**Background**
A rental firm supplies rice growers with spraying machines by the day and wants a battery-powered unmanned helicopter for the work. Crews change often, so the machine gets hard landings, hurried packing and little cleaning. It takes off from narrow farm tracks, sprays from about two metres above the crop and travels between fields in a van.

**Goals**
- Lift and spray 15 kg of liquid per load.
- Treat a strip at least 4 m wide in one pass.
- Fly for at least 7 minutes on one charge, starting with a full load.
- Stay steady and well balanced as the liquid runs out.
- Let the pilot keep control and set the machine down if the motor stops.
- Let one person refill it and change the battery in the field without tools.
- Let a workshop replace worn and broken parts one by one.

**Constraints**
- Build 300 machines a year.
- Use the firm's own battery packs: 44.4 V, 16 Ah, 240 × 124 × 58 mm, 4.1 kg, soft-cased, with their leads at one end.
- Draw no more than 4.7 kW in hover with a full load.
- Keep the turning rotor within a circle of 2.4 m, the width of the tracks.
- Pack into 2.1 × 0.5 × 0.65 m with the battery out. Parts that come off or fold by hand may do so.
- Weigh no more than 18 kg with its battery and no liquid.
- Survive a level landing at 2 g with a full load.
- Withstand crop chemicals, wet paddies, dust and sun.
- This is a middle-priced product: cost counts, but a machine that stands idle in the season costs the firm more.
- The choice of processes and suppliers is open.

**Design reasoning**

**Lifting 30 kg from a farm track**

I aim for 15.5 kg with the battery, so take-off is at 30.5 kg and the rotor lifts 30.5 × 9.81 = 299 N. The track allows a 2.4 m disc. That would need the least power, but would leave no room for a pilot's error. I take 2.1 m, which leaves 150 mm on each side.

Ideal hover power for that disc is about 1.8 kW. With blade drag and the tail rotor I estimate 27 N m at 1,350 rpm, or 27 × 141 = 3.8 kW at the shaft. Two blades, 96 mm in chord over their outer part, then work at a mean lift coefficient of about 0.37, well away from stall.

A motor that drives the mast directly would have to give all 27 N m itself, and would be heavy. A belt stage followed by gears needs another shaft and more bearings. I choose one gear stage, 17 teeth to 160, module 1.25. A 5.3 kW outrunner gives 3.5 N m, and 3.5 × 9.41 × 0.95 = 31 N m at the mast, with 41 N m at peak.

The price is a gear 202.5 mm across between frame sides only 70 mm apart. It stands out through a window in each side, open to dirt; a cover for it still has to be drawn. It is acetal, 20 mm wide, against a hardened steel pinion, and the shafts stand 0.2 mm further apart than the pitch circles ask because acetal grows with heat and damp. At peak the teeth push with 41 / 0.1 = 410 N. The motor mount therefore reaches back under the mast deck, so that the narrow necks over the windows do not take this force alone.

**Keeping control when the motor stops**

A separate tail motor would save a shaft, but it stops with the main battery. So the tail is driven from the mast. The large gear sits on a roller clutch rated at 66 N m, and a second gear, fixed to the mast's sleeve, drives the tail at 4.74 times rotor speed whether the motor runs or not. A 6.6 V backup battery keeps the servos alive.

Holding 27 N m on a 1.25 m arm asks the tail for 27 / 1.25 = 22 N. I estimate that its 390 mm rotor can give 38 N. That bends the 30 × 1 mm aluminium boom by 38 × 1.01 = 38 N m at its rear saddle, or 60 MPa. A 12 × 1 mm torque tube runs inside, between two pairs of mitre gears in closed, greased cases. The mast-to-tail distance of 1,251 mm leaves 6 mm between the two discs seen from above.

**Seven kilonewtons at each blade root**

A painted blade of about 0.545 kg, with its mass centre 0.625 m out, pulls 0.545 × 0.625 × 19,990 = 6.8 kN. I design for 6.9 kN at the bolt and 7.3 kN with the grip. One 12 mm spindle runs through the hub, so the two pulls cancel in it. It rocks ±3.3 degrees on an 8 mm pin, which carries lift and torque; rubber rings only damp it. A needle thrust bearing good for 25 kN carries each grip, and the M6 end screw sees 7,300 / 20.1 = 363 MPa, against a proof stress of 970 for class 12.9. That leaves out fatigue: its tightening torque must be set for a preload above 7.3 kN. The 10 mm blade bolt sees 6,900 / 157 = 44 MPa in double shear. It is also the hinge on which the blade folds.

Moulded carbon blades would be stiffer, but need moulds and careful lay-up. I rout each blade as two spruce halves and bond them round a brass bar in the nose. Where its section is weakest, the wood carries 5,600 / 344 = 16 MPa along the grain, against roughly 70. The bar and two closed hollows behind the spar bring the mass centre close to the quarter chord, which guards against flutter.

At full pitch I estimate that the spinning blades resist with about 1 N m each. On 36 mm pitch arms that is 56 N for both, or 19 N for each of three swashplate servos if they share it evenly. On a 20 mm arm that is 0.38 N m, against 1.05 N m rated. The tail servo is rated at 0.7 N m and needs about 0.6 at full pitch.

**Fifteen litres under the mast**

Two side tanks could drain unevenly and roll the machine. I use one saddle tank under the frame, with a filler on each shoulder and a single sump. The filler necks reach down to the 15 litre level, and the air trapped round them resists overfilling. The tank is rotationally moulded HDPE, since a hollow shape of this size suits a simple mould at 300 a year. The battery lies in the nose to balance the tail. I work out the centre of mass at 13 mm behind the mast when empty, and on it when full.

The liquid passes a strainer and a 12 V pump and runs inside the 18 mm spray boom. Four nozzles hang there, the outer ones 1,630 mm apart, which is 78 % of the rotor's diameter and inboard of the tip vortices. A hose of 8 mm outside and 6 mm inside feeds a fifth nozzle on the tail boom. Tips of 0.32 litres a minute would spray only 8.8 × 1.6 = 14 litres in the 8.8 minutes that a charge would then last. I choose tips of 0.43, which empty the tank in 15 / (5 × 0.43) = 7.0 minutes. The outer spray tubes come off with fluted nuts turned by hand, and a pin in each joint keeps the nozzles pointing down.

**Two plates, and blocks between them**

The frame is two 2.5 mm aluminium sides, laser-cut, with milled blocks between. A cast or moulded frame would need costly tools and could not be mended piece by piece. Dowels locate each bearing block before its screws pull up. Mast, spindle and countershaft are turned and ground. The swashplate's rings, the hub and the blade grips are milled or turned from 7075. Of the pieces we make, only the tail covers, tail blades, filler caps and electronics hood are injection moulded.

Ball bearings, mitre gears, motor, servos, pump, nozzles and speed controller are bought. Radial ball bearings have rubber seals against the spray. Both circuit boards sit in a gasketed box on rubber buffers, with each lead through a membrane grommet. The heavy battery leads stay short, because the speed controller hangs under the battery tray.

Assembly starts with mast, gears, servos and head as one core. This is pinned to one frame side with the motor and countershaft, and the second side closes it. The finished tail slides into the front gear case. Tank and landing gear follow, then spray boom, electronics and blades. A side slides off its dowels again when a gear is changed.

**Landing hard, and packing up**

At 2 g the skids carry 598 N. The rear hoop takes 175/310 of it, or 169 N a leg. The leg stands 165 mm outside the clamp, so the 12 × 2 mm tube bends with 28 N m, or 205 MPa, against a yield of about 275. If one side lands first, that load doubles, to 410 MPa in the tube, and the hoop bends. This stays open: a 14 × 2.5 mm tube would bring it to about 250 MPa, unless the firm, not yet asked, prefers to change bent gear. The landing gear comes off with eight screws, and the tank that hangs on it comes along. The welds sit low on the legs, where bending is least.

With the battery out and the blades folded aft, the centre of mass lies about 165 mm behind the mast. Skids that end 173 mm behind it would leave only 8 mm, and a touch would tip the machine onto its tail skid. They therefore reach back 223 mm, which leaves 58 mm. They stop there because the inner nozzles spray down past them only 32 mm further back. Each machine needs a foam cradle that holds the folded blades, and that stays in the van during flight; it isn't in the model yet.

**Against the brief**

- Payload: the tank takes 15 litres, so met by volume; hover takes 27 of 31 N m by estimate, to be tested. Spraying all of it takes 7.0 of the 9.4 minutes in the air by calculation, if the pump holds its pressure; to be tested.
- Hover power: 105 A × 44.4 V = 4.66 kW estimated, very close to 4.7. To be tested; if it draws more, the rotor must grow towards 2.4 m, and the boom with it.
- Flight time: spraying for 7.0 minutes at a mean 82 A (105 A full, about 60 A empty) takes 9.6 of the 12 Ah used. The other 2.4 Ah last 2.4 minutes at 60 A, which makes 9.4 minutes. Hovering full without spraying, the 12 Ah last only 6.9. Seven would take 105 × 7 / 60 = 12.3 Ah; the firm must say whether it wants that and allows the deeper discharge. To be tested.
- Strip width of 4 m: to be tested.
- Balance while emptying: a 13 mm shift worked out. The tank has no baffles, so sloshing must be tested.
- Control without the motor: provided for, to be tested in flight.
- Battery and refill without tools: met, with three straps, one plug and two hand-turned caps. Each pack carries its own strap guard and cell alarm. The tray takes the firm's 240 mm pack with 1 mm to spare at each end. Soft packs vary and swell, so the firm's longest must be measured before the tray is released.
- Repair piece by piece: met for bolted parts; bonded blades and spray tubes, and the welded tank and landing gear, are changed whole.
- Rotor circle: met, 2.10 m of 2.4.
- Packed size: met, about 1.85 × 0.42 × 0.57 m of 2.1 × 0.5 × 0.65, with blades folded and spray tubes off.
- Mass: 15.5 kg estimated, to be weighed.
- Landing at 2 g: the hoops hold by calculation; the whole machine needs a drop test.
- Chemicals, wet, dust and sun: to be tested, above all on the open gear and the painted blades.
- Cost: not costed. Prices, and the shop hours for 300 machines a year, have to be worked out before release.

Some weak spots remain. Whether the pump holds its pressure at 5 × 0.43 = 2.15 litres a minute has to be tested; if it doesn't, some liquid may come home, and a stronger pump must be fitted. The first pair of blades needs a whirl test before anyone flies them.

design.py (build123d, millimetres) builds the pieces and their assembly, and ends with product, the parts list, where each made piece names the folder of its shop programs. Its other words: bodies: what moves as one, the first standing still; joins: how the copies of a body hold; joints: a tree, each at 0 in the pose drawn; loops: pins that close a linkage; couples: gears, screws, belts and cables; cables: drawn only; order: each copy with the way it comes from, and how far; show: about six seconds of the product at work; bends: pressed aside as the other moves; yearly: how many are made in a year; spec: the ratings, loads, sizes and flows of such a product; drives: what moves each axis; tools: tool points with their payload; balances: it walks, flies, swims or balances. Part 1 of 5:

FILE: design.py
"""Crop spraying unmanned helicopter: battery powered, two-blade rotor, shaft-driven tail, saddle tank, five nozzles.

X points forward, Y left, Z up. The mast stands on x = y = 0 and the skids on z = 0.
"""

import math
from bisect import bisect
from functools import cache
from itertools import accumulate

from build123d import *


# ---------------------------------------------------------------- fasteners, fits and bearings
CLEAR = {3: 3.4, 4: 4.5, 5: 5.5, 6: 6.6}  # clearance holes, ISO 273
PITCH = {3: 0.5, 4: 0.7, 5: 0.8, 6: 1, 8: 1.25}
CAP_HEAD = {3: (5.5, 2.5), 4: (7, 3), 5: (8.5, 4), 6: (10, 5)}  # ISO 4762: head diameter, key
NUT_SIZE = {3: (5.5, 2.4, 4), 4: (7, 3.2, 5), 5: (8, 4.7, 5), 8: (13, 6.8, 9.2)}  # ISO 4032 and 10511: across flats, height, height with insert
TAPPED = 10  # depth of a blind M3 or M4 hole
SLIP = 0.04  # comes off a shaft that slides into its bearings
BEDDED = 0.02  # play of a bearing ring that is set in retaining compound
TIGHT, PIN_TIGHT = 0.03, 0.02  # reamers cut this much under size to hold a dowel, or over to let it slide; the same for a thin pin
DOWEL_D, DOWEL_L, TOWER_DOWEL_L = 3, 8, 14  # ISO 2338 pins that locate the bearing blocks
DOWEL_EASED = 3.2  # a frame side's hole for the second dowel of a block takes up the error of their spacing
BOND, GLUE = 0.05, 0.1  # play of a bonded tube joint, and the glue line between flat faces
LEAD_IN = 0.4  # chamfer at the mouth of a fitted bore
DRAFT = 1  # degrees, on moulded walls
SHEET_T, SHEET_BEND = 3, 4  # folded sheet, thick enough for an M3 thread, and its inside radius
SLIT = 1.5  # width of a clamp's slit
PORT, PORT_PITCH, PORT_DEPTH = 9.73, 0.907, 9  # G1/8 liquid port, ISO 228
MAST_BEARING = (15, 28, 7)  # 6902-2RS: bore, outside, width
SHAFT_BEARING = (8, 16, 5)  # 688-2RS
GRIP_BEARING = (12, 24, 6)  # 6901-2RS, 1.46 kN static: the coning moment asks 0.6 kN in hover
TUBE_BEARING = (12, 21, 5)  # 6801-2RS
GRIP_THRUST = (10, 24, 7.5)  # needle cage AXK1024 between two washers LS1024
TEETER_BUSH = (8, 10, 6)  # wrapped bush, ISO 3547
SWASH_BEARING = (30, 42, 7)  # 6806-2RS
TAIL_BEARING = (6, 12, 4)  # MR126-2RS
TAIL_THRUST = (6, 12, 4.5)  # F6-12M
ROD_BEARING = (3, 10, 4)  # 623-2RS
SWASH_BALL = (15, 26, 9, 12, 22)  # GE15C: bore, outside, widths of race and ball, sphere
# Shoulder screws: shoulder and its length, thread and its length, neck and its length, relief under the head, head and its height, key and its depth
BLADE_BOLT = (10, 30, 8, 13, 6.25, 2.8, 2, 16, 7, 5, 4.2)  # ISO 7379
TAIL_BOLT = (5, 16, 4, 8, 3, 2, 1, 9, 4, 2.5, 2)

# ---------------------------------------------------------------- main drive
MODULE, BACKLASH = 1.25, 0.2  # tooth counts and heights of the drive
MAIN_TEETH, MOTOR_TEETH, TAIL_GEAR_TEETH, TAIL_PINION_TEETH = 160, 17, 147, 31
MESH_ROOM = 0.2  # the acetal main gear grows with heat and damp
MOTOR_X = MODULE * (MAIN_TEETH + MOTOR_TEETH) / 2 + MESH_ROOM
COUNTER_X = -MODULE * (TAIL_GEAR_TEETH + TAIL_PINION_TEETH) / 2
MAIN_GEAR_Z, MAIN_GEAR_FACE, MAIN_GEAR_WEB, MAIN_BOLT_SUNK = 351, 20, 6, 6
TAIL_GEAR_Z, TAIL_GEAR_FACE, TAIL_BOLT_SUNK = 343, 6, 2
MAIN_BOLT_R, TAIL_BOLT_R = 25.5, 18
CLUTCH, CLUTCH_RACE, CLUTCH_HUB = (20, 32, 30), 25, 40  # HFL2530 roller clutch with its inner ring; that ring's outside; outside of its hub
CLUTCH_WASHER, CLUTCH_FLOAT = (42, 25, 1), 0.3  # AS2542 under the hub, and the hub's end play when it overruns
CLUTCH_Z = TAIL_GEAR_Z + TAIL_GEAR_FACE + CLUTCH_WASHER[2]
CLUTCH_SEAT, CLUTCH_JOURNAL = CLUTCH[1] - 0.04, CLUTCH[0] + 0.03  # press fits: R6 in light metal, and p6
SLEEVE_Z, SLEEVE_BOSS, SLEEVE_NECK, SLEEVE_FLATS, SLEEVE_BOLT_Z = 328, 24, 11, 21, 334  # gear sleeve
COLLAR_Z, COLLAR_D, COLLAR_SCREW = CLUTCH_Z + CLUTCH[2] + CLUTCH_FLOAT, 29, 5
MAST_D, MAST_BORE, MAST_LOW, MAST_TOP = 15, 9, 319, 538
MOTOR_Z, MOTOR_D, MOTOR_H, MOTOR_SHAFT, MOTOR_PCD, MOTOR_PILOT = 384, 62, 66, 50, 30, 14
MOTOR_PINION_Z, TAIL_PINION_Z, PINION_SCREW = 340, 333, 6.5  # the pinions' lower ends; set screw above that end
MOTOR_PINION_FACE = (MAIN_GEAR_Z - 1 - MOTOR_PINION_Z, MAIN_GEAR_FACE + 2)  # where the teeth begin, and their width
TAIL_PINION_FACE = (TAIL_GEAR_Z - 0.5 - TAIL_PINION_Z, TAIL_GEAR_FACE + 1)
SHAFT_D, SHAFT_FLAT, FLAT_W = 8, 3.5, 6  # countershaft, stubs and tail shaft; their flats from the axis, and along it
MITRE_TEETH, MITRE_BACK, MITRE_SCREW = 24, 22, 17.2  # module 1; back face and set screw from the cone's apex
MITRE_ROOM, MITRE_TOE, SPIGOT = 27, 7, (20, 2)  # the gear cases' bores, and their floors from the apex; bore and height of the rings that centre their lids
BEVEL_HALF, BEVEL_FRONT, BEVEL_BACK, BEVEL_GAP = 18, 17, 38, 1.5  # front gear case, from the apex; its gap to the large gears
LID_SCREWS = [(x, y) for x in (-12.5, 12.5) for y in (-13.5, 13.5)]

# ---------------------------------------------------------------- frame
FRAME_W, SIDE_T = 70, 2.5  # between the sides
HALF_W, FRAME_OUT = FRAME_W / 2, FRAME_W / 2 + SIDE_T
SIDE_OUTLINE = [(-246, 401.5), (-44, 401.5), (-44, 388, 2), (44, 388, 2), (44, 401.5), (76, 401.5), (88, 386), (136, 386), (150, 358), (312, 328), (312, 308), (284, 296),
                (276, 256), (318, 246), (318, 229), (258, 229), (246, 296), (232, 308), (-215, 308), (-246, 330)]
GEAR_WINDOW = [(-98, 341), (-6, 341, 2), (-6, 328), (6, 328), (6, 341, 2), (98, 341), (98, 375), (-98, 375)]  # its notch lets a key reach the mast bolt
SIDE_WINDOWS = [[(-239, 389), (-239, 364), (-204, 364)], [(-227, 391), (-196, 368), (-172, 391)], [(-186, 364), (-150, 364), (-160, 388)], [(-147, 394), (-139, 364), (-106, 364), (-106, 384), (-127, 384), (-131, 394)],
                [(-220, 356), (-198, 333), (-174, 356)], [(-239, 345), (-239, 334), (-220, 322), (-206, 329), (-222, 345)], [(-189, 329), (-147, 329), (-147, 345), (-172, 345)],
                [(-140, 356), (-140, 338), (-106, 338), (-106, 356)], [(-96, 334), (-96, 315), (-66, 315)], [(-84, 335), (-55, 316), (-26, 335)], [(-44, 315), (-20, 315), (-20, 331)],
                [(20, 315), (44, 315), (20, 331)], [(26, 335), (55, 316), (84, 335)], [(66, 315), (112, 315), (96, 334)], [(-92, 395), (-92, 382), (-50, 382), (-50, 389), (-76, 389), (-79, 395)],
                [(106, 372), (106, 349), (141, 349), (131, 372)], [(124, 315), (158, 315), (158, 348), (128, 340)], [(166, 346), (166, 322), (194, 322), (180, 344)],
                [(199, 315), (238, 315), (207, 340), (194, 340)], [(222, 336), (254, 308), (276, 326)], [(254, 298), (276, 301), (263, 250)], [(266, 236), (296, 236), (296, 244), (270, 250)]]
LOWER_Z, LOWER_T, LOWER_SCREWS, LOWER_DOWELS = 316, 12, (-13, 13), (-7, 7)  # lower mast block
DECK_Z, DECK_T, DECK_L, DECK_SCREWS, DECK_DOWELS = 392, 10, 148, (-68, -56, 56, 68), (-62, 62)  # middle mast block
TOP_Z, TOP_T = 430, 10  # top mast block
MOUNT_T, MOUNT_SCREWS, MOUNT_DOWELS = 8, (-50, -16, 16), (-10, 10)  # motor mount
MOUNT_FRONT, MOUNT_BACK, MOUNT_WINDOW = 21, 55, (28, 44)  # from the motor's axis: it reaches back under the deck, which takes the gears' side force
BLOCK_W, BLOCK_T, BLOCK_SCREWS, BLOCK_DOWELS = 29, 8, (-4.5, 4.5), (-11, 11)  # shaft blocks
BAR_W, BAR_T, BAR_SCREWS, BAR_OUTER, BAR_INNER = 16, 8, (-4.5, 4.5), 27, 14  # cross bars, and their holes from the middle
BOX_BARS, BOX_BAR_Z = (-165, -235), 397
PUMP_BARS, PUMP_BAR_Z = (-165, -205), 316
CHIN_BAR = (308, 238)

# ---------------------------------------------------------------- servos and swashplate
SERVO = (40.4, 20, 10, 26.7, 10.1, 54.5, 2.5)  # standard case: length, width, above and below the ears, output from the end, over the ears, ear
SERVO_HOLES = [(x, y) for x in (-34.85, 14.65) for y in (-5, 5)]
SERVO_ARM, HORN_T, HORN_TOP = 20, 4, 16.6
SERVO_R, SERVO_Z, SERVO_ANGLES, SERVO_TURN = 35.4, 416, (60, 180, 300), 40  # the ears' seat from the mast
POST_T, POSTS, POST_DOWEL = 7, (-20, 40), -14.5  # servo frame: thickness, and its screws and dowel along it
BALL_D, BALL_NECK, BALL_FACE, SOCKET_L = 8, 5, 3, 20  # ball link
SWASH_Z, STILL_Z = 480, 468  # planes of the turning and the still ring's balls
STILL_R = SERVO_R + HORN_TOP + BALL_NECK
PITCH_R = 36  # pitch links from the mast
GUIDE_X, GUIDE_T, GUIDE_SCREWS, GUIDE_TRAVEL, PIN_D, PIN_L, PIN_X = 58, 4, (-14, 14), 20, 4, 30, 36
SHOE_D, SHOE_FLANGE, SHOE_PLAY = 6.5, 9.5, 0.9  # the shoe rocks in the guide's slot as the swashplate tilts

# ---------------------------------------------------------------- rotor head and blades
ROTOR_D, HUB_Z = 2100, 550
ROTOR_POSE = -360 / TAIL_GEAR_TEETH
HUB_T, HUB_H, HUB_HALF, HUB_NECK, HUB_LOW, HUB_BOLT_Z, HUB_PINCH, HUB_SLIT = 30, 28, 26, 16, 505, 526, (11, 511), 20
DAMPER_D, DAMPER_CORD, DAMPER_ROOM = 19, 4, 8.5  # the bore squeezes each pair of rings by 12 %, and they fill 85 % of their room
TEETER_D, TEETER_HALF, TEETER = 17, 17, 3.3  # the spindle's middle, and how far it rocks on its pin until that meets the bore
SPINDLE_FILLET = 1.5  # where the journals leave that middle and the blades bend them most
GRIP_D, GRIP_FROM, GRIP_TO, GRIP_BORE, FORK_D, GRIP_FLAT = 32, 28, 138, 17, 36, BLADE_BOLT[1] / 2  # along the blade, from the mast
OUTER_BEARING_AT, THRUST_AT, FORK_AT, BLADE_BOLT_AT = 74, 81, 98, 120  # inside of the grips
SPINDLE_HALF, SPINDLE_END, SPINDLE_WASHER = THRUST_AT + GRIP_THRUST[2], GRIP_THRUST[2] + 0.5, 2.5
ARM_SCREWS, ARM_SEAT, ARM_FLOOR, ARM_T, ARM_FOOT, ARM_PLAY = (52, 64), (40, 69), 13, 10, 5.5, 0.1  # the pitch arm's foot is keyed in a slot of the grip
DRIVER_ARM, DRIVE_LINK, LINK_HALF, LINK_EYE, LINK_PIVOT = 32, 30, 4.5, 12, 7  # the scissors that turn the swashplate
BLADE_HALF, CUFF_W, CUFF_T, ROOT_W, ROOT_TO, BUSH_D, FOLD = 5.8, 36, 1, 38, 30, 14, 98  # a blade folds until its root meets the grip
ROOT_T = 2 * (BLADE_HALF + CUFF_T) + 3 * GLUE
FORK_GAP, BLADE_WASHER = ROOT_T + 0.2, (16, 10, 1)  # the bolt draws the fork shut on the root
SHANK_TO, SHANK = 424, (22, 48, BLADE_HALF, CUFF_W, 2)  # leading edge, chord, half thickness, width of the flat, half thickness of the trailing edge
# Stations of the blade, a symmetric section whose quarter chord lies on the pitch axis from the second station outward: radius, leading edge, chord, half thickness, half thickness of the trailing edge
BLADE_STATIONS = [(470, 24, 58, 5.3, 0.8), (820, 24, 96, 5.3, 0.8), (ROTOR_D / 2, 24, 96, 5.3, 0.8)]
WEIGHT, WEIGHT_AT = (14, 540, 4), (11.8, 770)  # a bar in the nose and hollows behind the spar bring the centre of mass to the quarter chord, against flutter
HOLLOWS, HOLLOW_FROM = [(0.34, 0.56, 3.1), (0.6, 0.77, 1.5)], 530  # front and back as shares of the chord, and depth in each half; they begin where the bar already shares the pull
WEIGHT_R, ROUTED_R = WEIGHT[2] / 2, 3  # the bar's round edges, and the corners of its slot and of the hollows

# ---------------------------------------------------------------- tail
BOOM_Z, BOOM_D, BOOM_WALL, BOOM_L, PLUG_LIP = 367, 30, 1, 1090, 3
BOOM_FRONT = COUNTER_X - MITRE_BACK - PLUG_LIP
TAIL_X = BOOM_FRONT - BOOM_L - PLUG_LIP - MITRE_BACK
BOOM_SCREWS, PLUG_L = (31, 45), 30  # screws through gear case and boom into the plugs, from the cone's apex
PLUG_SHOULDER, PLUG_BORE = (13, 2), 16  # behind the plug's bearing, and round the torque tube
BOOM_SADDLES, SADDLE_SCREWS, SADDLE_DROP, SADDLE_BOLT = (-160, -232), (-5.5, 5.5), 13, 20.5
TUBE_D, TUBE_WALL, STUB_TIP, STUB_COLLAR, STUB_PIN, STUB_END, PIN_HOLE = 12, 1, 9.5, 30, 42, 54, 2.5  # torque tube, stiff enough not to ring at the main rotor's speed; its stubs, from the cone's apex
STUB_SHOULDER = (9.6, 1)  # bears on its bearing's inner ring only
TUBE_L = COUNTER_X - TAIL_X - 2 * STUB_COLLAR
TUBE_BEARINGS, CUSHION_L, CUSHION_RING, CUSHION_GROOVES = (-495, -870), 11, (24, 2), (2.75, 8.25)
CASE_FROM, CASE_TO, CASE_HALF, CASE_END = 26, 53, 22, 16  # rear gear case, from the tail shaft
CASE_SCREWS, PLATE_T = [(x, z) for x in (30, 48) for z in (-18, 18)], 7
COVER_POSTS, BRACKET_SCREWS = [(48, -8), (48, 8)], [(18, -6), (18, 6)]
# The rear gear case is milled out, so that the battery balances the tail
CASE_CHANNEL, CASE_NOTCH, CASE_CORNER = (16.5, 14, 5.5), (39, 11, 12), 5.2  # in each side: start, half width, depth; between the screws: middle, width, depth; their corners
PLATE_WEB, PLATE_SPINE, PLATE_WINDOW = 3, 11.5, (22, 44, 8.5)  # the spine's half width; the window's ends and half width
PLATE_OUT = MITRE_BACK + PLATE_T
TAIL_D, TAIL_HUB_Y, TAIL_HUB_D, TAIL_POSE = 390, 66, 16, 60  # tail rotor
TAIL_GRIP, TAIL_GRIP_FROM, TAIL_GRIP_TO, TAIL_OUTER_AT, TAIL_THRUST_AT, TAIL_FORK_AT, TAIL_BOLT_AT, TAIL_GAP = 16, 9, 54, 17, 21.5, 31, 45, 5
TAIL_ROOT_D, TAIL_ROOT_T, TAIL_BUSH_D, TAIL_SHANK = 20, TAIL_GAP - 0.3, 8, (9, 18, 2.2, 12, 0.8)
TAIL_STATIONS = [(79, 9, 34, 2, 0.4), (TAIL_D / 2, 8, 31, 1.5, 0.4)]
TAIL_SPINDLE, TAIL_WASHER = TAIL_THRUST_AT + TAIL_THRUST[2], 0.8
TAIL_LUG, TAIL_LINK, PIVOT_D, PIVOT_L, YOKE_T = 14, 18, 4.5, 4, 7
ROD_D, ROD_FROM, ROD_TO, ROD_THREAD, ROD_BUSH = 3, -50, 91, 14, (5, 8)  # tail pitch control
SLIDER_Y, SLIDER_TONGUE, SLIDER_PIVOT = -41, 13.5, 18
TAIL_SERVO = (35, 15, 9, 20, 8.5, 48, 2)
TAIL_SERVO_HOLES = [(-30, 0), (12, 0)]
TAIL_SERVO_ARM, TAIL_HORN_TOP, TAIL_SERVO_TURN, BRACKET_W, BRACKET_LOW = 16, 15, 22, 22, -11
TAIL_SERVO_Y, TAIL_SERVO_Z = SLIDER_Y - SLIDER_PIVOT - TAIL_LINK, TAIL_HORN_TOP + PIVOT_L / 2
BALL_X, BALL_R, BARREL_AT, BARREL_R, BARREL_RIGHT, BARREL_LEFT, COVER_WALL = 38, 48, (10, 10), 35, 98, 34, 1.5  # blue cover
COVER_GAP = 0.2  # between the cover's halves
STINGER_X, STINGER_D, STINGER_DROP, STINGER_L, STINGER_LEAN, STINGER_BEND, STINGER_IN = 44, 5, 32, 192, 28, 25, 6  # tail skid
GPS_X, TAIL_NOZZLE_X, TIES_X = -549, -896, (-430, -680, -1050)
CLIP_R, CLIP_PINCH, GPS_PAD, NOZZLE_PAD, NOZZLE_CLIP_T, HOSE_DROP, NOZZLE_SET = 18, 22.5, 30, 34, 26, 24, -5

# ---------------------------------------------------------------- landing gear
HOOPS_X, HOOP_Z, HOOP_D, HOOP_WALL, HOOP_BEND, LEG_LEAN, TRACK = (-135, 175), 300, 12, 2, 75, 8.7, 400
SKID_D, SKID_WALL, SKID_FROM, SKID_FLAT, SKID_BEND, SKID_RISE, SKID_NOSE = 15, 1, -223, 416, 60, 35, 18  # the heels keep the machine upright with its battery out and its blades folded
LEG_HOLE = HOOP_D + 0.1
RAIL_Z, RAIL_D, RAIL_WALL, RAIL_SHORT, BRACE_Z, BRACE_D = 75, 12, 1.5, 2.5, 48, 6
GEAR_SCREWS, GEAR_SCREW_Z, GEAR_BOLTS = (-8, 8), 13, [(x, y) for x in (-10, 10) for y in (-18, 18)]

# ---------------------------------------------------------------- tank and spray boom
TANK_X, TANK_WALL, TANK_MID, TANK_EDGE, TANK_ROUND, TANK_FULL = 13.5, 3, 245, 32, 5, (5, 2.8)
TANK_ROWS = [(0, 128, 76, 297), (40, 128, 82, 297), (75, 127, 96, 312), (115, 125, 122, 337), (150, 121, 150, 346), (200, 110, 186, 342)]  # from the middle: half length, bottom, top
NECK_Y, NECK_D, NECK_TOP, NECK_PITCH, NECK_THREAD = 152, 50, 371, 2, 12
FULL_Z = 307  # the necks reach down to the level of 15 litres, and the air that they trap keeps more out
NECK_PAD, SPOUT_PAD = (54, 352, 44), (34, 73, 20)  # flats that the necks and the spout are welded to: diameter, height, hole
CAP_SKIRT, CAP_WALL, VENT_D, VENT_TOP = 17, 2.4, 1.6, 8
SPOUT_THREAD, STRAINER_D, STRAINER_T = 9, 20, 1  # strainer and gaskets
GASKET_T, GASKET_SET = 2, 1.7  # free, and squeezed
SPOUT_D, SPOUT_END, SPOUT_PITCH, SUMP_D, SUMP_LOW, SUMP_PORT_Z, SUMP_FLAT, SUMP_FLAT_H = 24, 58, 1.5, 32, 38, 47, 14.5, 18
LUG_Z, LUG_D, LUG_L, RIVET_HOLE, RIVET_FLANGE, P_CLIP_W, P_CLIP_T = 276, 18, 56, 9, 1.5, 15, 0.8  # bosses that the tank hangs by
LUG_Y = HALF_W + 0.2 + P_CLIP_W / 2  # the clips lie against the ends of the gear saddles, which stop the tank sideways
SPRAY_X, SPRAY_Z, SPRAY_D, SPRAY_WALL, SPRAY_END, NOZZLES_Y = -255, 235, 18, 1, 828, (400, 815)
CENTRE_HALF, FEED_Y, BRANCH_Y, UNION_FROM, UNION_FACE, UNION_THREAD, UNION_PITCH, FERRULE_LIP = 112, 11, 59, 74, 132, 30, 1.5, 3  # inside of the unions
UNION_KEY, UNION_KEY_R, UNION_NUT_D = (2, 6), 11.5, 36  # a pin keeps the nozzles pointing down
UNION_FLUTES = (10, 6, 13)  # for a gloved hand: their number, diameter and length
TEE_T, TEE_DROP, FEED_HOLE, HANGER_T, HANGER_PINCH = 26, 26, 6, 8, 17
PUMP_PORTS, PUMP_DROP, BUFFER_H = [(13, -FEED_Y), (13, FEED_Y)], 49, 10  # pump
HOSE_D, HOSE_BORE, FITTING_H, FITTING_STOP = 8, 6, 21, 2.5

# ---------------------------------------------------------------- battery and electronics
PACK, PACK_AT, PACK_TILT = (240, 124, 58), (154, 364.5), 10.5  # its lower rear edge
PAD_T, TRAY_T, TRAY_FROM, TRAY_L, TRAY_BARS = 4, SHEET_T, 8, 186, (40, 143)
LIP_W, LIP_H, LIP_GAP, LIP_PAD_T = 50, 21, 3, 2  # the tray's end stops, and the rubber that keeps the soft pack off them
GUARD, GUARD_AT, STRAPS, STRAP_W = (160, 100, 1), 117, (18, 118, 168), 20
CONNECTOR, MONITOR_AT = (34, 16), (-14, 40)  # width and height of the battery's plug; the cell alarm on its nose
BOX, BOX_X, BOX_WALL, BOX_FLANGE, FLANGE_T = (140, 90, 57), -212, 1.8, 8, 2.5
BOX_SCREWS = [*[(x, s * (BOX[1] + BOX_FLANGE + 1) / 2) for x in (-55, 0, 55) for s in (-1, 1)], *[(s * (BOX[0] + BOX_FLANGE + 1) / 2, 0) for s in (-1, 1)]]
SEAL_T, SEAL_SET = 3, 2  # the hood's foam gasket, free and squeezed
BOX_Z, HOOD_Z = BOX_BAR_Z + BAR_T / 2 + BUFFER_H, SHEET_T + SEAL_SET
FLOOR_HOLE, FLOOR_LEADS, VENT_AT, VENT_HOLE = 21, [(3.5, -3), (3.5, 3)], (-21, 0), 4  # the power leads' grommet and the barometer's vent in the tray
BOARD, BOARD_X, STANDOFFS = (80, 72, 1.6), -21, (10, 18)  # boards
POWER_Z, CONTROL_Z, PLUG_H = SHEET_T + STANDOFFS[0], SHEET_T + sum(STANDOFFS) + BOARD[2], 3.8
GROMMET_D, GROMMET_Z, WALL_LEADS = 18, 40, [(-3.5, -2), (3.5, -2), (0, 4)]  # in both ends of the hood
BACKUP, RADIO, REGULATOR, FUSE_HOLDER = (30, 42, 15), (26, 40, 11), (32, 36, 18), (18, 16, 19)
BAY_X, BACKUP_Y, REGULATOR_Y, FOAM, FOAM_APART = 47, -19, 22, (10, 76, 2), 18  # where they lie, on two strips of foam tape
LEAD_D, FEED_D, LEAD_DROP, CLIP_DROP = 2.5, 3.5, 16.5, 5  # a servo lead and a power lead; where the former runs under the boom, and in a clip
DECK_LEAD_Y, FEED_LEAD_Y = 28, 26  # leads that pass over and under the gears
# Where the leads plug in, on each board
POWER_PLUGS = {"regulator": (31, 21), "feed": (31, 4.5), "pump": (31, -10), "backup": (33.5, -20), "link": (0, 29)}
CONTROL_PLUGS = {"regulator": (31.5, 20.5), "servo 1": (33.5, 6.2), "servo 3": (33.5, -7.6), "servo 2": (33.5, -21.4), "receiver": (18, -31), "tail servo": (-33.5, -7.6), "satellite": (-34, 8), "link": (0, 29)}
LINK_PINS = ["SENSE", "SPRAY", "THROTTLE", "HOLD", "GND", "GND", "GND", "+7V4", "+7V4", "+7V4"]  # the flat lead between the boards
BOARD_HOLES = [(x, y) for x in (-36, 36) for y in (-32, 32)]

X, Y, Z = Vector(1, 0, 0), Vector(0, 1, 0), Vector(0, 0, 1)
UP = (Align.CENTER, Align.CENTER, Align.MIN)
DOWN = (Align.CENTER, Align.CENTER, Align.MAX)
BOTH = (-1, 1)
FRONT = Plane((0, 0, 0), x_dir=X, z_dir=-Y)  # sketches in x and z, raised toward -y


# ---------------------------------------------------------------- features that many pieces share
def along(spot, way, across=None):
    """The place at spot whose z points along way."""
    return Plane(spot, x_dir=across, z_dir=way).location


def polar(radius, degrees):
    return radius * math.cos(math.radians(degrees)), radius * math.sin(math.radians(degrees))


def drafted(depth):
    """How far a moulded wall leans over that depth."""
    return depth * math.tan(math.radians(DRAFT))


def ring_of(radius, count, first=0):
    return [polar(radius, first + 360 * k / count) for k in range(count)]


def holes(d, depth, way, *spots):
    """Holes that enter at the spots and run along way."""
    with Locations(*[along(spot, way) for spot in spots]):
        Cylinder(d / 2, depth, align=UP, mode=Mode.SUBTRACT)


def bosses(d, length, way, *spots):
    with Locations(*[along(spot, way) for spot in spots]):
        Cylinder(d / 2, length, align=UP)


def cut_box(x0, x1, y0, y1, z0, z1):
    with Locations(((x0 + x1) / 2, (y0 + y1) / 2, (z0 + z1) / 2)):
        Box(x1 - x0, y1 - y0, z1 - z0, mode=Mode.SUBTRACT)


def side_holes(xs, z, dowels=()):
    """The M3 holes, and those for dowels, in both ends of a block that stands between the frame sides."""
    for s in BOTH:
        holes(3, TAPPED, -s * Y, *[(x, s * HALF_W, z) for x in xs])
        if dowels:
            holes(DOWEL_D - TIGHT, DOWEL_L - SIDE_T + 1.5, -s * Y, *[(x, s * HALF_W, z) for x in dowels])


def bore(d, depth, way, spot):
    """A fitted hole with a lead-in."""
    holes(d, depth, way, spot)
    with Locations(along(spot, way)):
        Cone(d / 2 + LEAD_IN, d / 2, LEAD_IN, align=UP, mode=Mode.SUBTRACT)


def seat(bearing, z, way, thickness):
    """A bearing seat that opens at z, with a shoulder for the outer ring only."""
    bore(bearing[1] + BEDDED, bearing[2], way, (0, 0, z))
    holes(bearing[1] - 3, thickness, way, (0, 0, z))


def spigot():
    """The ring under a gear case's lid, which centres it in the case."""
    with BuildSketch() as plan:
        Circle((MITRE_ROOM - SLIP) / 2)
        Circle(SPIGOT[0] / 2, mode=Mode.SUBTRACT)
    extrude(plan.sketch, -SPIGOT[1])


def outline(points, radius=0, plane=Plane.XY):
    """A polygon with round corners; a third number is that corner's own radius."""
    corners = [Vector(p[0], p[1]) for p in points]
    if sum(a.cross(b).Z for a, b in zip(corners, corners[1:] + corners[:1])) < 0:
        points, corners = points[::-1], corners[::-1]
    with BuildSketch(plane) as sketch:
        Polygon(*corners, align=None)
        for point, corner in zip(points, corners):
            if r := point[2] if len(point) > 2 else radius:
                fillet(sketch.vertices().sort_by_distance(corner)[0], r)
    return sketch.sketch


def stepped(outside, inside=(), start=0, edge=0.3):
    """Half section of a turned piece: (diameter, length) steps outside and inside, from z = start, with its edges chamfered."""
    def stairs(steps):
        ends = [start, *(start + z for z in accumulate(length for _, length in steps))]
        return [Vector(d / 2, z) for (d, _), z0, z1 in zip(steps, ends, ends[1:]) for z in (z0, z1)]

    outer = stairs(outside)
    rest = outer[-1].Y - start - sum(length for _, length in inside)
    path = outer + stairs([*inside, (0, rest)] if rest > 1e-6 else inside)[::-1]
    points = []
    for a, b, c in zip(path[-1:] + path, path, path[1:] + path[:1]):
        size = min(edge, (b - a).length / 3, (c - b).length / 3)
        convex = (b - a).cross(c - b).Z > 0 and b.X > 0 and size > 0.12
        points += [b + (a - b).normalized() * size, b + (c - b).normalized() * size] if convex else [b]
    with BuildSketch(Plane.XZ) as sketch:
        Polygon(*points, align=None)
    return sketch.sketch


def turned(outside, inside=(), start=0, edge=0.3):
    """A plain turned piece."""
    with BuildPart() as piece:
        revolve(stepped(outside, inside, start, edge), Axis.Z)
    return piece.part


def tube(d, wall, length):
    with BuildPart() as piece:
        with BuildSketch():
            Circle(d / 2)
            Circle(d / 2 - wall, mode=Mode.SUBTRACT)
        extrude(amount=length)
    return piece.part


def swept(path, d, bore=0):
    """A bent rod, tube or hose along a wire."""
    with BuildPart() as piece:
        with BuildSketch(Plane(path @ 0, z_dir=path % 0)):
            Circle(d / 2)
            if bore:
                Circle(bore / 2, mode=Mode.SUBTRACT)
        sweep(path=path)
    return piece.part


def bent(points, radius):
    with BuildLine() as line:
        FilletPolyline(*points, radius=radius)
    return line.wire()


def gear_outline(teeth, z):
    """Involute teeth of 20 degrees, the first on +x."""
    pitch = MODULE * teeth / 2
    base, root, tip = pitch * math.cos(math.radians(20)), pitch - 1.25 * MODULE, pitch + MODULE

    def half(r):
        roll = math.acos(min(base / r, 1))
        return math.degrees((math.pi * MODULE / 2 - BACKLASH) / (2 * pitch) + math.tan(math.radians(20)) - math.radians(20) - math.tan(roll) + roll)

    low = max(base, pitch - MODULE)
    foot = half(low) + math.degrees(0.12 * MODULE / root)
    edges, step = [], 360 / teeth
    for k in range(teeth):
        rising, falling = ([(*polar(r, k * step + s * half(r)), z) for r in (low, (low + tip) / 2, tip)] for s in BOTH)
        before, after, following = ((*polar(root, k * step + a), z) for a in (-foot, foot, step - foot))
        edges += [Edge.make_line(before, rising[0]), Edge.make_three_point_arc(*rising), Edge.make_line(rising[2], falling[2]),
                  Edge.make_three_point_arc(*falling[::-1]), Edge.make_line(falling[0], after), Edge.make_line(after, following)]
    return Face(Wire(edges))


def aerofoil(u):
    """Thickness of a NACA four-digit section at the fraction u of its chord, 1 at the thickest."""
    return (0.2969 * math.sqrt(u) - 0.126 * u - 0.3516 * u**2 + 0.2843 * u**3 - 0.1036 * u**4) / 0.1


def blade_back(lead, chord, half, edge, count=6):
    """Nose, middle and tail of half a symmetric section, each as points from the front: along the chord, and above it."""
    shares = [[0.1 * (k / count) ** 2 for k in range(count + 1)], *([a + (b - a) * k / count for k in range(count + 1)] for a, b in ((0.1, 0.7), (0.7, 1)))]
    return [[(lead - chord * u, half * aerofoil(u) + edge * u) for u in run] for run in shares]


def shank_back(lead, chord, half, flat, edge, count=6):
    """The same for a shank: a round nose, a flat on the pitch axis, and a tapering tail."""
    steps, nose, tail = [k / count for k in range(count + 1)], lead - flat / 2, chord - lead - flat / 2
    return [[(flat / 2 + nose * polar(1, 90 * t)[0], polar(half, 90 * t)[1]) for t in steps], [(flat * (0.5 - t), half) for t in steps], [(-flat / 2 - tail * t, half - (half - edge) * t**2) for t in steps]]


def blade_section(y, back):
    runs = [[Vector(x, y, h) for x, h in run] for run in back]
    nose, end = runs[0][0], runs[-1][-1]
    tail = Vector(end.X, y, 0)
    return Face(Wire([*(Edge.make_spline(run, parameters=list(range(len(run)))) for run in runs), Edge.make_line(end, tail), Edge.make_line(tail, nose)]))


# ---------------------------------------------------------------- lofted shells
def section(x, y0, y1, z0, z1, n, mid, slope):
    """The outline across X at x: y0 to y1 wide at height mid, z0 to z1 high. n, (above, below): 2 an ellipse, 6 nearly square. Both halves lean in from mid by slope."""
    y, half, edges = (y0 + y1) / 2, (y1 - y0) / 2, []
    for high, power in zip((z1 - mid, z0 - mid), n):
        lean = min(slope * abs(high), 0.6 * half)
        turns = [k * math.pi / 400 for k in range(401)]
        rise = [abs(math.sin(t)) ** (2 / power) if 0 < k < 400 else 0 for k, t in enumerate(turns)]
        fine = [Vector(x, y + (half - lean * r) * math.copysign(abs(math.cos(t)) ** (2 / power), math.cos(t)), mid + high * r) for t, r in zip(turns, rise)]
        run = [0, *accumulate((b - a).length for a, b in zip(fine, fine[1:]))]
        spots = [(bisect(run, s := run[-1] * k / 12) - 1, s) for k in range(1, 12)]
        points = [fine[0], *(fine[i] + (fine[i + 1] - fine[i]) * ((s - run[i]) / (run[i + 1] - run[i])) for i, s in spots), fine[-1]]
        ways = [Vector(0, -lean, way * high).normalized() * (run[-1] / 12) for way in (1, -1)]
        edges.append(Edge.make_spline(points, ways, parameters=list(range(13)), scale=False))
    return Wire(edges)


def rounded_end(row, depth):
    """Rows that close an end flat, with an edge of radius depth."""
    x, y0, y1, z0, z1, n, mid = row
    edges = [(f, abs(depth) * (1 - f)) for f in (0.12, 0.2, 0.3, 0.4, 0.5, 0.6, 0.7, 0.8, 0.87, 0.93, 0.97, 0.99, 1)]
    return [(x + depth * (1 - math.sqrt(1 - f * f)), y0 + e, y1 - e, z0 + e, z1 - e, n, mid) for f, e in edges]


def even(rows, count=61):
    """Rows at even steps, on curves that pass through the given ones and never overshoot them."""
    flat = [(*r[:5], *r[5], r[6]) for r in rows]
    steps = [math.hypot(b[0] - a[0], max(abs(v - u) for u, v in zip(a[1:5], b[1:5]))) for a, b in zip(flat, flat[1:])]
    rates = [[(v - u) / h for u, v in zip(a, b)] for a, b, h in zip(flat, flat[1:], steps)]
    slopes = [rates[0], *([2 * p * q / (p + q) if p * q > 0 else 0 for p, q in zip(a, b)] for a, b in zip(rates, rates[1:])), rates[-1]]
    out = []
    for i in range(count):
        s, k = i * sum(steps) / (count - 1), 0
        while k < len(steps) - 1 and s > steps[k]:
            s, k = s - steps[k], k + 1
        t, h = s / steps[k], steps[k]
        r = [(1 + 2 * t) * (1 - t) ** 2 * a + t * (1 - t) ** 2 * h * p + t * t * (3 - 2 * t) * b + t * t * (t - 1) * h * q for a, b, p, q in zip(flat[k], flat[k + 1], slopes[k], slopes[k + 1])]
        out.append((*r[:5], (r[5], r[6]), r[7]))
    return out


def inset(row, rows, wall):
    """The row of a surface that lies wall inside the one through rows."""
    near = [(r, math.sqrt(wall**2 - (r[0] - row[0]) ** 2)) for r in rows if abs(r[0] - row[0]) < wall]
    return (row[0], *(max(r[i] + e for r, e in near) if i % 2 else min(r[i] - e for r, e in near) for i in range(1, 5)), *row[5:])


def body(rows, edge, wall=0, draft=1.5, at=Plane.XY):
    """A smooth solid along X through rows (x, y0, y1, z0, z1, n, mid), both ends flat with a round edge. With wall: the room inside."""
    closed = rounded_end(rows[0], edge) + rows[1:-1] + rounded_end(rows[-1], -edge)[::-1]
    if wall:
        fine = even(closed, 1201)
        closed = [inset(r, fine, wall) for r in fine if closed[0][0] + wall <= r[0] <= closed[-1][0] - wall]
    return Solid.make_loft([at * section(*r, math.tan(math.radians(draft))) for r in even(closed)])


# ---------------------------------------------------------------- frame
def tray_frame():
    """The battery's own coordinates: x along the pack from its lower rear edge."""
    return Pos(PACK_AT[0], 0, PACK_AT[1]) * Rot(0, PACK_TILT, 0)


def cross_bar_places():
    """Box, battery and chin bars, then the two of the pump."""
    return ([Pos(x, 0, BOX_BAR_Z) for x in BOX_BARS] + [tray_frame() * Pos(s, 0, -PAD_T - TRAY_T - BAR_T / 2) for s in TRAY_BARS]
            + [Pos(CHIN_BAR[0], 0, CHIN_BAR[1])] + [Pos(x, 0, PUMP_BAR_Z) for x in PUMP_BARS])


def shaft_block_places():
    """The motor's counter bearing, the countershaft's lower one, and the lid with its upper one; a block's seat opens at its z = 0."""
    return [Pos(MOTOR_X, 0, MOTOR_PINION_Z) * Rot(180, 0, 0), Pos(COUNTER_X, 0, TAIL_PINION_Z) * Rot(180, 0, 0), Pos(COUNTER_X, 0, BOOM_Z + MITRE_BACK)]


def bearing_blocks():
    """The middle of each block that carries a shaft, with its screws and its dowels."""
    return [(Pos(0, 0, LOWER_Z + LOWER_T / 2), LOWER_SCREWS, LOWER_DOWELS), (Pos(0, 0, DECK_Z + DECK_T / 2), DECK_SCREWS, DECK_DOWELS), (Pos(MOTOR_X, 0, MOTOR_Z - MOUNT_T / 2), MOUNT_SCREWS, MOUNT_DOWELS),
            *[(p * Pos(0, 0, BLOCK_T / 2), BLOCK_SCREWS, BLOCK_DOWELS) for p in shaft_block_places()]]


def side_spots(rows):
    return [(spot.X, spot.Z) for place, xs in rows for spot in ((place * Pos(x, 0, 0)).position for x in xs)]


def side_rows():
    """The middle of everything that stands between the sides, with its screws: six bearing blocks, four saddles, seven cross bars."""
    return [*[(p, screws) for p, screws, _ in bearing_blocks()], *[(Pos(x, 0, BOOM_Z - SADDLE_DROP), SADDLE_SCREWS) for x in BOOM_SADDLES],
            *[(Pos(x, 0, HOOP_Z + GEAR_SCREW_Z), GEAR_SCREWS) for x in HOOPS_X], *[(p, BAR_SCREWS) for p in cross_bar_places()]]


def side_screws():
    """x and z of the screws through a frame side; the last four also hold a boom hanger."""
    return side_spots(side_rows())


def side_dowels():
    return side_spots([(p, dowels) for p, _, dowels in bearing_blocks()])


def make_frame_side():
    with BuildPart() as side:
        extrude(outline(SIDE_OUTLINE, 4), SIDE_T)
        extrude(outline(GEAR_WINDOW, 5), SIDE_T, mode=Mode.SUBTRACT)
        for window in SIDE_WINDOWS:
            extrude(outline(window, 2), SIDE_T, mode=Mode.SUBTRACT)
        with BuildSketch():  # reliefs for the battery's straps
            with Locations(*[Pos(*PACK_AT) * Rot(0, 0, -PACK_TILT) * Pos(s, 3.5 - PAD_T - TRAY_T) for s in STRAPS]):
                RectangleRounded(STRAP_W + 10, 10, 3)
        extrude(amount=SIDE_T, mode=Mode.SUBTRACT)
        holes(CLEAR[3], SIDE_T, Z, *side_screws())
        holes(DOWEL_D + TIGHT, SIDE_T, Z, *side_dowels()[::2])  # a side slides off its dowels when a gear is changed
        holes(DOWEL_EASED, SIDE_T, Z, *side_dowels()[1::2])
    return side.part


def make_lower_block():
    with BuildPart() as block:
        with BuildSketch():
            RectangleRounded(38, FRAME_W, 2)
        extrude(amount=LOWER_T)
        holes(12, LOWER_T, Z, (0, -24), (0, 24))
        seat(MAST_BEARING, LOWER_T, -Z, LOWER_T)
        side_holes(LOWER_SCREWS, LOWER_T / 2, LOWER_DOWELS)
    return block.part


def tower_posts(stations=POSTS):
    """Where the servo frames are screwed to the deck and the top block, in order round the mast."""
    return [tuple((Rot(0, 0, a) * Pos(SERVO_R - POST_T / 2, t, 0)).position)[:2] for a in SERVO_ANGLES for t in stations]


def tower_plan():
    with BuildSketch() as plan:
        Polygon(*tower_posts(), align=None)
        offset(amount=5.5)
    return plan.sketch


def make_mast_deck():
    with BuildPart() as deck:
        with BuildSketch() as plan:
            RectangleRounded(DECK_L, FRAME_W, 2)
            add(tower_plan())
            fillet([v for v in plan.vertices() if abs(abs(v.Y) - HALF_W) < 1e-6 and abs(v.X) < 50], 4)
        extrude(amount=DECK_T)
        with BuildSketch():
            with Locations((-56, 0)):
                RectangleRounded(26, 42, 6)  # the rear servo's arm dips in here
            with Locations((56, 9)):
                RectangleRounded(26, 20, 6)
            with Locations((0, 24), (10, -24)):
                SlotOverall(44, 12)
        extrude(amount=DECK_T, mode=Mode.SUBTRACT)
        seat(MAST_BEARING, 0, Z, DECK_T)
        holes(CLEAR[3], DECK_T, Z, *tower_posts())
        holes(DOWEL_D - TIGHT, DECK_T, Z, *tower_posts([POST_DOWEL]))
        side_holes(DECK_SCREWS, DECK_T / 2, DECK_DOWELS)
    return deck.part


def make_top_block():
    with BuildPart() as block:
        with BuildSketch():
            Polygon((GUIDE_X - 5.5, 18), *tower_posts()[1:5], (GUIDE_X - 5.5, -18), align=None)
            offset(amount=5.5)
        extrude(amount=TOP_T)
        holes(14, TOP_T, Z, *ring_of(29, 3, 110))
        seat(MAST_BEARING, TOP_T, -Z, TOP_T)
        holes(CLEAR[3], TOP_T, Z, *tower_posts())
        holes(DOWEL_D - TIGHT, TOP_T, Z, *tower_posts([POST_DOWEL]))
        holes(3, TAPPED, -X, *[(GUIDE_X, y, TOP_T / 2) for y in GUIDE_SCREWS])
    return block.part


def make_servo_frame():
    """Holds a standard servo and is a wall of the mast tower. The servo's ears lie on z = 0."""
    height = TOP_Z - DECK_Z - DECK_T
    with BuildPart() as frame:
        with BuildSketch():
            with Locations((sum(POSTS) / 2, 0)):
                RectangleRounded(POSTS[1] - POSTS[0] + 8, height, 1)
            with Locations((SERVO_ARM + SERVO[4] - SERVO[0] / 2, 0)):
                RectangleRounded(SERVO[0] + 1, SERVO[1] + 1, 2.1, mode=Mode.SUBTRACT)
        extrude(amount=-POST_T)
        holes(3, POST_T, -Z, *[(SERVO_ARM + x, y) for x, y in SERVO_HOLES])
        for s in BOTH:
            holes(3, TAPPED, -s * Y, *[(t, s * height / 2, -POST_T / 2) for t in POSTS])
            holes(DOWEL_D + TIGHT, TOWER_DOWEL_L - TOP_T + 1.5, -s * Y, (POST_DOWEL, s * height / 2, -POST_T / 2))
    return frame.part


def make_swash_guide():
    """Origin on the line of its screws."""
    middle = STILL_Z - TOP_Z - TOP_T / 2
    with BuildPart() as guide:
        extrude(outline([(-19, -5), (19, -5), (19, 5), (8, 16, 4), (8, middle + GUIDE_TRAVEL + 8), (-8, middle + GUIDE_TRAVEL + 8), (-8, 16, 4), (-19, 5)], 3), GUIDE_T)
        with BuildSketch():
            with Locations((0, middle)):
                SlotCenterToCenter(2 * GUIDE_TRAVEL + 4, SHOE_D + 0.1, rotation=90)
            with Locations((0, middle - GUIDE_TRAVEL - 6)):
                Circle(SHOE_FLANGE / 2 + 0.25)  # lets the shoe in; the top block then covers it
        extrude(amount=GUIDE_T, mode=Mode.SUBTRACT)
        holes(CLEAR[3], GUIDE_T, Z, *[(y, 0) for y in GUIDE_SCREWS])
    return guide.part


def make_guide_shoe():
    waist = GUIDE_T + 2 * SHOE_PLAY
    return turned([(SHOE_FLANGE, 1.5), (SHOE_D, waist), (SHOE_FLANGE, 1.5)], [(PIN_D + 0.1, waist + 3)], start=-waist / 2 - 1.5, edge=0)


def make_motor_mount():
    with BuildPart() as mount:
        with BuildSketch():
            with Locations(((MOUNT_FRONT - MOUNT_BACK) / 2, 0)):
                RectangleRounded(MOUNT_FRONT + MOUNT_BACK, FRAME_W, 2)
            with Locations((-MOUNT_FRONT - MOUNT_WINDOW[0] / 2, 0)):
                RectangleRounded(*MOUNT_WINDOW, 6, mode=Mode.SUBTRACT)  # lets the motor's cooling air through
        extrude(amount=MOUNT_T)
        bore(MOTOR_PILOT, MOUNT_T, -Z, (0, 0, MOUNT_T))
        holes(12, MOUNT_T, Z, (0, -25), (0, 25))
        holes(CLEAR[4], MOUNT_T, Z, *ring_of(MOTOR_PCD / 2, 4, 45))
        holes(8, 4, Z, *ring_of(MOTOR_PCD / 2, 4, 45))
        side_holes(MOUNT_SCREWS, MOUNT_T / 2, MOUNT_DOWELS)
    return mount.part


def make_shaft_block():
    with BuildPart() as block:
        with BuildSketch():
            RectangleRounded(BLOCK_W, FRAME_W, 2)
        extrude(amount=BLOCK_T)
        holes(12, BLOCK_T, Z, (0, -17), (0, 17))
        seat(SHAFT_BEARING, 0, Z, BLOCK_T)
        side_holes(BLOCK_SCREWS, BLOCK_T / 2, BLOCK_DOWELS)
    return block.part


def make_bevel_lid():
    """Stands between the frame sides; the front gear case hangs under it."""
    with BuildPart() as lid:
        with BuildSketch():
            RectangleRounded(2 * BEVEL_FRONT, FRAME_W, 2)
        extrude(amount=BLOCK_T)
        spigot()
        seat(SHAFT_BEARING, 0, Z, BLOCK_T)
        holes(CLEAR[3], BLOCK_T, Z, *LID_SCREWS)
        side_holes(BLOCK_SCREWS, BLOCK_T / 2, BLOCK_DOWELS)
    return lid.part


def boom_socket(end, way, screws):
    """In a gear case whose origin is the cones' apex: the boom's plug stops on a shoulder, which sets the mesh, and screws from above key it."""
    bore(BOOM_D + BOND, end - MITRE_BACK, -way, way * end)
    holes(MITRE_ROOM, end - MITRE_TOE, -way, way * end)
    holes(4.1, CASE_HALF, -Z, *[way * s + Z * CASE_HALF for s in screws])


def bevel_step():
    """Where the front gear case steps over the main gear's rim: x of the step, z of the case's underside, and z above the gear."""
    return -COUNTER_X - MODULE * (MAIN_TEETH + 2) / 2 - BEVEL_GAP, TAIL_PINION_Z + sum(TAIL_PINION_FACE) + 1 - BOOM_Z, MAIN_GEAR_Z + MAIN_GEAR_FACE + BEVEL_GAP - BOOM_Z

def make_bevel_case():
    """Shut round the front mitre gears and packed with grease."""
    rim, low, over = bevel_step()
    with BuildPart() as case:
        with BuildSketch(Plane.XY.offset(low)):
            with Locations(((BEVEL_FRONT - BEVEL_BACK) / 2, 0)):
                RectangleRounded(BEVEL_FRONT + BEVEL_BACK, 2 * BEVEL_HALF, 2)
        extrude(amount=MITRE_BACK - low)
        cut_box(rim, BEVEL_FRONT, -BEVEL_HALF, BEVEL_HALF, low, over)
        bore(MITRE_ROOM, MITRE_BACK - MITRE_TOE, -Z, (0, 0, MITRE_BACK))
        holes(SHAFT_D + 0.3, MITRE_BACK - low, Z, (0, 0, low))  # a long gap seal round the countershaft
        boom_socket(BEVEL_BACK, -X, BOOM_SCREWS[:1])
        holes(3, TAPPED, -Z, *[(*p, MITRE_BACK) for p in LID_SCREWS])
    return case.part


def make_cross_bar():
    with BuildPart() as bar:
        Box(BAR_W, FRAME_W, BAR_T)
        with BuildSketch():
            SlotOverall(18, 9, rotation=90)
        extrude(amount=BAR_T, both=True, mode=Mode.SUBTRACT)
        holes(3, BAR_T, Z, *[(0, s * y, -BAR_T / 2) for y in (BAR_INNER, BAR_OUTER) for s in BOTH])
        side_holes(BAR_SCREWS, 0)
    return bar.part


def make_boom_saddle():
    """Origin on the boom's axis; its cap closes on the boom with 1 mm between them."""
    with BuildPart() as saddle:
        extrude(outline([(-HALF_W, -19), (HALF_W, -19), (HALF_W, -7), (26, -0.5), (-26, -0.5), (-HALF_W, -7)], 0, Plane.YZ), 9, both=True)
        holes(BOOM_D, 18, X, (-9, 0, 0))
        holes(4, 19, -Z, *[(0, s * SADDLE_BOLT, 0) for s in BOTH])
        side_holes(SADDLE_SCREWS, -SADDLE_DROP)
    return saddle.part


def make_boom_cap():
    with BuildPart() as cap:
        extrude(outline([(-26, 0.5, 0), (26, 0.5, 0), (26, 12), (15, 12, 3.2), (8, 19, 6), (-8, 19, 6), (-15, 12, 3.2), (-26, 12)], 1, Plane.YZ), 7, both=True)
        holes(BOOM_D, 14, X, (-7, 0, 0))
        holes(CLEAR[4], 12, Z, *[(0, s * SADDLE_BOLT, 0) for s in BOTH])
    return cap.part


def make_gear_saddle():
    """Origin on the hoop's axis."""
    with BuildPart() as saddle:
        with Locations((0, 0, 0.5)):
            Box(28, FRAME_W, 17, align=UP)
        with BuildSketch():
            RectangleRounded(20, 24, 5.5)
        extrude(amount=18, mode=Mode.SUBTRACT)
        holes(HOOP_D, FRAME_W, Y, (0, -HALF_W, 0))
        holes(4, 18, Z, *GEAR_BOLTS)
        side_holes(GEAR_SCREWS, GEAR_SCREW_Z)
    return saddle.part


def make_gear_cap():
    with BuildPart() as cap:
        with BuildSketch(Plane.XY.offset(-0.5)):
            RectangleRounded(28, 46, 4)
        extrude(amount=-9)
        holes(HOOP_D, 46, Y, (0, -23, 0))
        holes(CLEAR[4], 10, -Z, *GEAR_BOLTS)
    return cap.part


# ---------------------------------------------------------------- landing gear; a welded frame
def leg_y(z):
    return TRACK / 2 - (z - SKID_D / 2) * math.tan(math.radians(LEG_LEAN))


def hoop_path():
    foot = SKID_D / 2 - 2  # the legs stand in holes in the skids
    return [(0, -leg_y(foot), foot), (0, -leg_y(HOOP_Z), HOOP_Z), (0, leg_y(HOOP_Z), HOOP_Z), (0, leg_y(foot), foot)]


def make_hoop():
    return swept(bent(hoop_path(), HOOP_BEND), HOOP_D, HOOP_D - 2 * HOOP_WALL)


def skid_path():
    knee = SKID_BEND * math.tan(math.radians(SKID_RISE / 2))
    run, rise = polar(knee + SKID_NOSE, SKID_RISE)
    return [(0, 0, 0), (SKID_FLAT + knee, 0, 0), (SKID_FLAT + knee + run, 0, rise)]


def make_skid():
    """Along +x from its heel."""
    with BuildPart() as skid:
        add(swept(bent(skid_path(), SKID_BEND), SKID_D, SKID_D - 2 * SKID_WALL))
        holes(LEG_HOLE, SKID_D, Z, *[(x - SKID_FROM, 0, 0) for x in HOOPS_X])
    return skid.part


def make_side_rail():
    """Along z, coped at both ends to the legs."""
    half = (HOOPS_X[1] - HOOPS_X[0]) / 2
    with BuildPart() as rail:
        with BuildSketch():
            Circle(RAIL_D / 2)
            Circle(RAIL_D / 2 - RAIL_WALL, mode=Mode.SUBTRACT)
        extrude(amount=half - RAIL_SHORT, both=True)
        holes(HOOP_D, 2 * RAIL_D, X, *[(-RAIL_D, 0, s * half) for s in BOTH])
    return rail.part


def brace_half():
    return leg_y(BRACE_Z) - HOOP_D / 2 / math.cos(math.radians(LEG_LEAN))


def make_gear_brace():
    """Along z, its ends cut to the legs' lean."""
    with BuildPart() as brace:
        Cylinder(BRACE_D / 2, 2 * brace_half() + BRACE_D)
        for s in BOTH:
            run, rise = polar(1, LEG_LEAN)
            split(bisect_by=Plane((0, 0, s * brace_half()), z_dir=(rise, 0, s * run)), keep=Keep.BOTTOM)
    return brace.part


# ---------------------------------------------------------------- main drive
def make_mast():
    with BuildPart() as mast:
        revolve(stepped([(MAST_D - SLIP, MAST_TOP - MAST_LOW)], [(MAST_BORE, MAST_TOP - MAST_LOW)], edge=0.5), Axis.Z)
        holes(4.1, MAST_D, X, *[(-MAST_D / 2, 0, z - MAST_LOW) for z in (SLEEVE_BOLT_Z, HUB_BOLT_Z)])
    return mast.part


def sleeve_section():
    return stepped([(19, 1), (SLEEVE_BOSS, SLEEVE_NECK - 1), (46, TAIL_GEAR_Z - SLEEVE_Z - SLEEVE_NECK), (SLEEVE_BOSS - SLIP, CLUTCH_Z - TAIL_GEAR_Z), (CLUTCH_JOURNAL, COLLAR_Z - CLUTCH_Z)], [(MAST_D, COLLAR_Z - SLEEVE_Z)])


def make_gear_sleeve():
    """Bolted to the mast: carries the tail drive gear and the roller clutch's inner ring."""
    with BuildPart() as sleeve:
        revolve(sleeve_section(), Axis.Z)
        cut_box(SLEEVE_FLATS / 2, 14, -14, 14, 0, SLEEVE_NECK)
        cut_box(-14, -SLEEVE_FLATS / 2, -14, 14, 0, SLEEVE_NECK)
        holes(4.1, SLEEVE_BOSS, X, (-SLEEVE_BOSS / 2, 0, SLEEVE_BOLT_Z - SLEEVE_Z))
        holes(3, TAIL_GEAR_Z - SLEEVE_Z - SLEEVE_NECK, Z, *[(*p, SLEEVE_NECK) for p in ring_of(TAIL_BOLT_R, 4, 45)])
    return sleeve.part


def make_tail_drive_gear():
    with BuildPart() as gear:
        extrude(gear_outline(TAIL_GEAR_TEETH, 0), TAIL_GEAR_FACE, dir=Z)
        bore(SLEEVE_BOSS, TAIL_GEAR_FACE, -Z, (0, 0, TAIL_GEAR_FACE))
        holes(48, TAIL_GEAR_FACE, Z, *ring_of(56, 6))
        holes(CLEAR[3], TAIL_GEAR_FACE, Z, *ring_of(TAIL_BOLT_R, 4, 45))
        holes(6, TAIL_BOLT_SUNK, -Z, *[(*p, TAIL_GEAR_FACE) for p in ring_of(TAIL_BOLT_R, 4, 45)])
    return gear.part


def make_main_gear():
    with BuildPart() as gear:
        extrude(gear_outline(MAIN_TEETH, 0), MAIN_GEAR_FACE, dir=Z)
        with BuildSketch():
            Circle(91)
            Circle(32, mode=Mode.SUBTRACT)
        extrude(amount=MAIN_GEAR_FACE - MAIN_GEAR_WEB, mode=Mode.SUBTRACT)
        bore(CLUTCH_HUB, MAIN_GEAR_FACE, Z, (0, 0))
        holes(44, MAIN_GEAR_FACE, Z, *ring_of(61, 6))
        holes(CLEAR[3], MAIN_GEAR_FACE, Z, *ring_of(MAIN_BOLT_R, 6))
        holes(6, MAIN_BOLT_SUNK, Z, *ring_of(MAIN_BOLT_R, 6))
    return gear.part
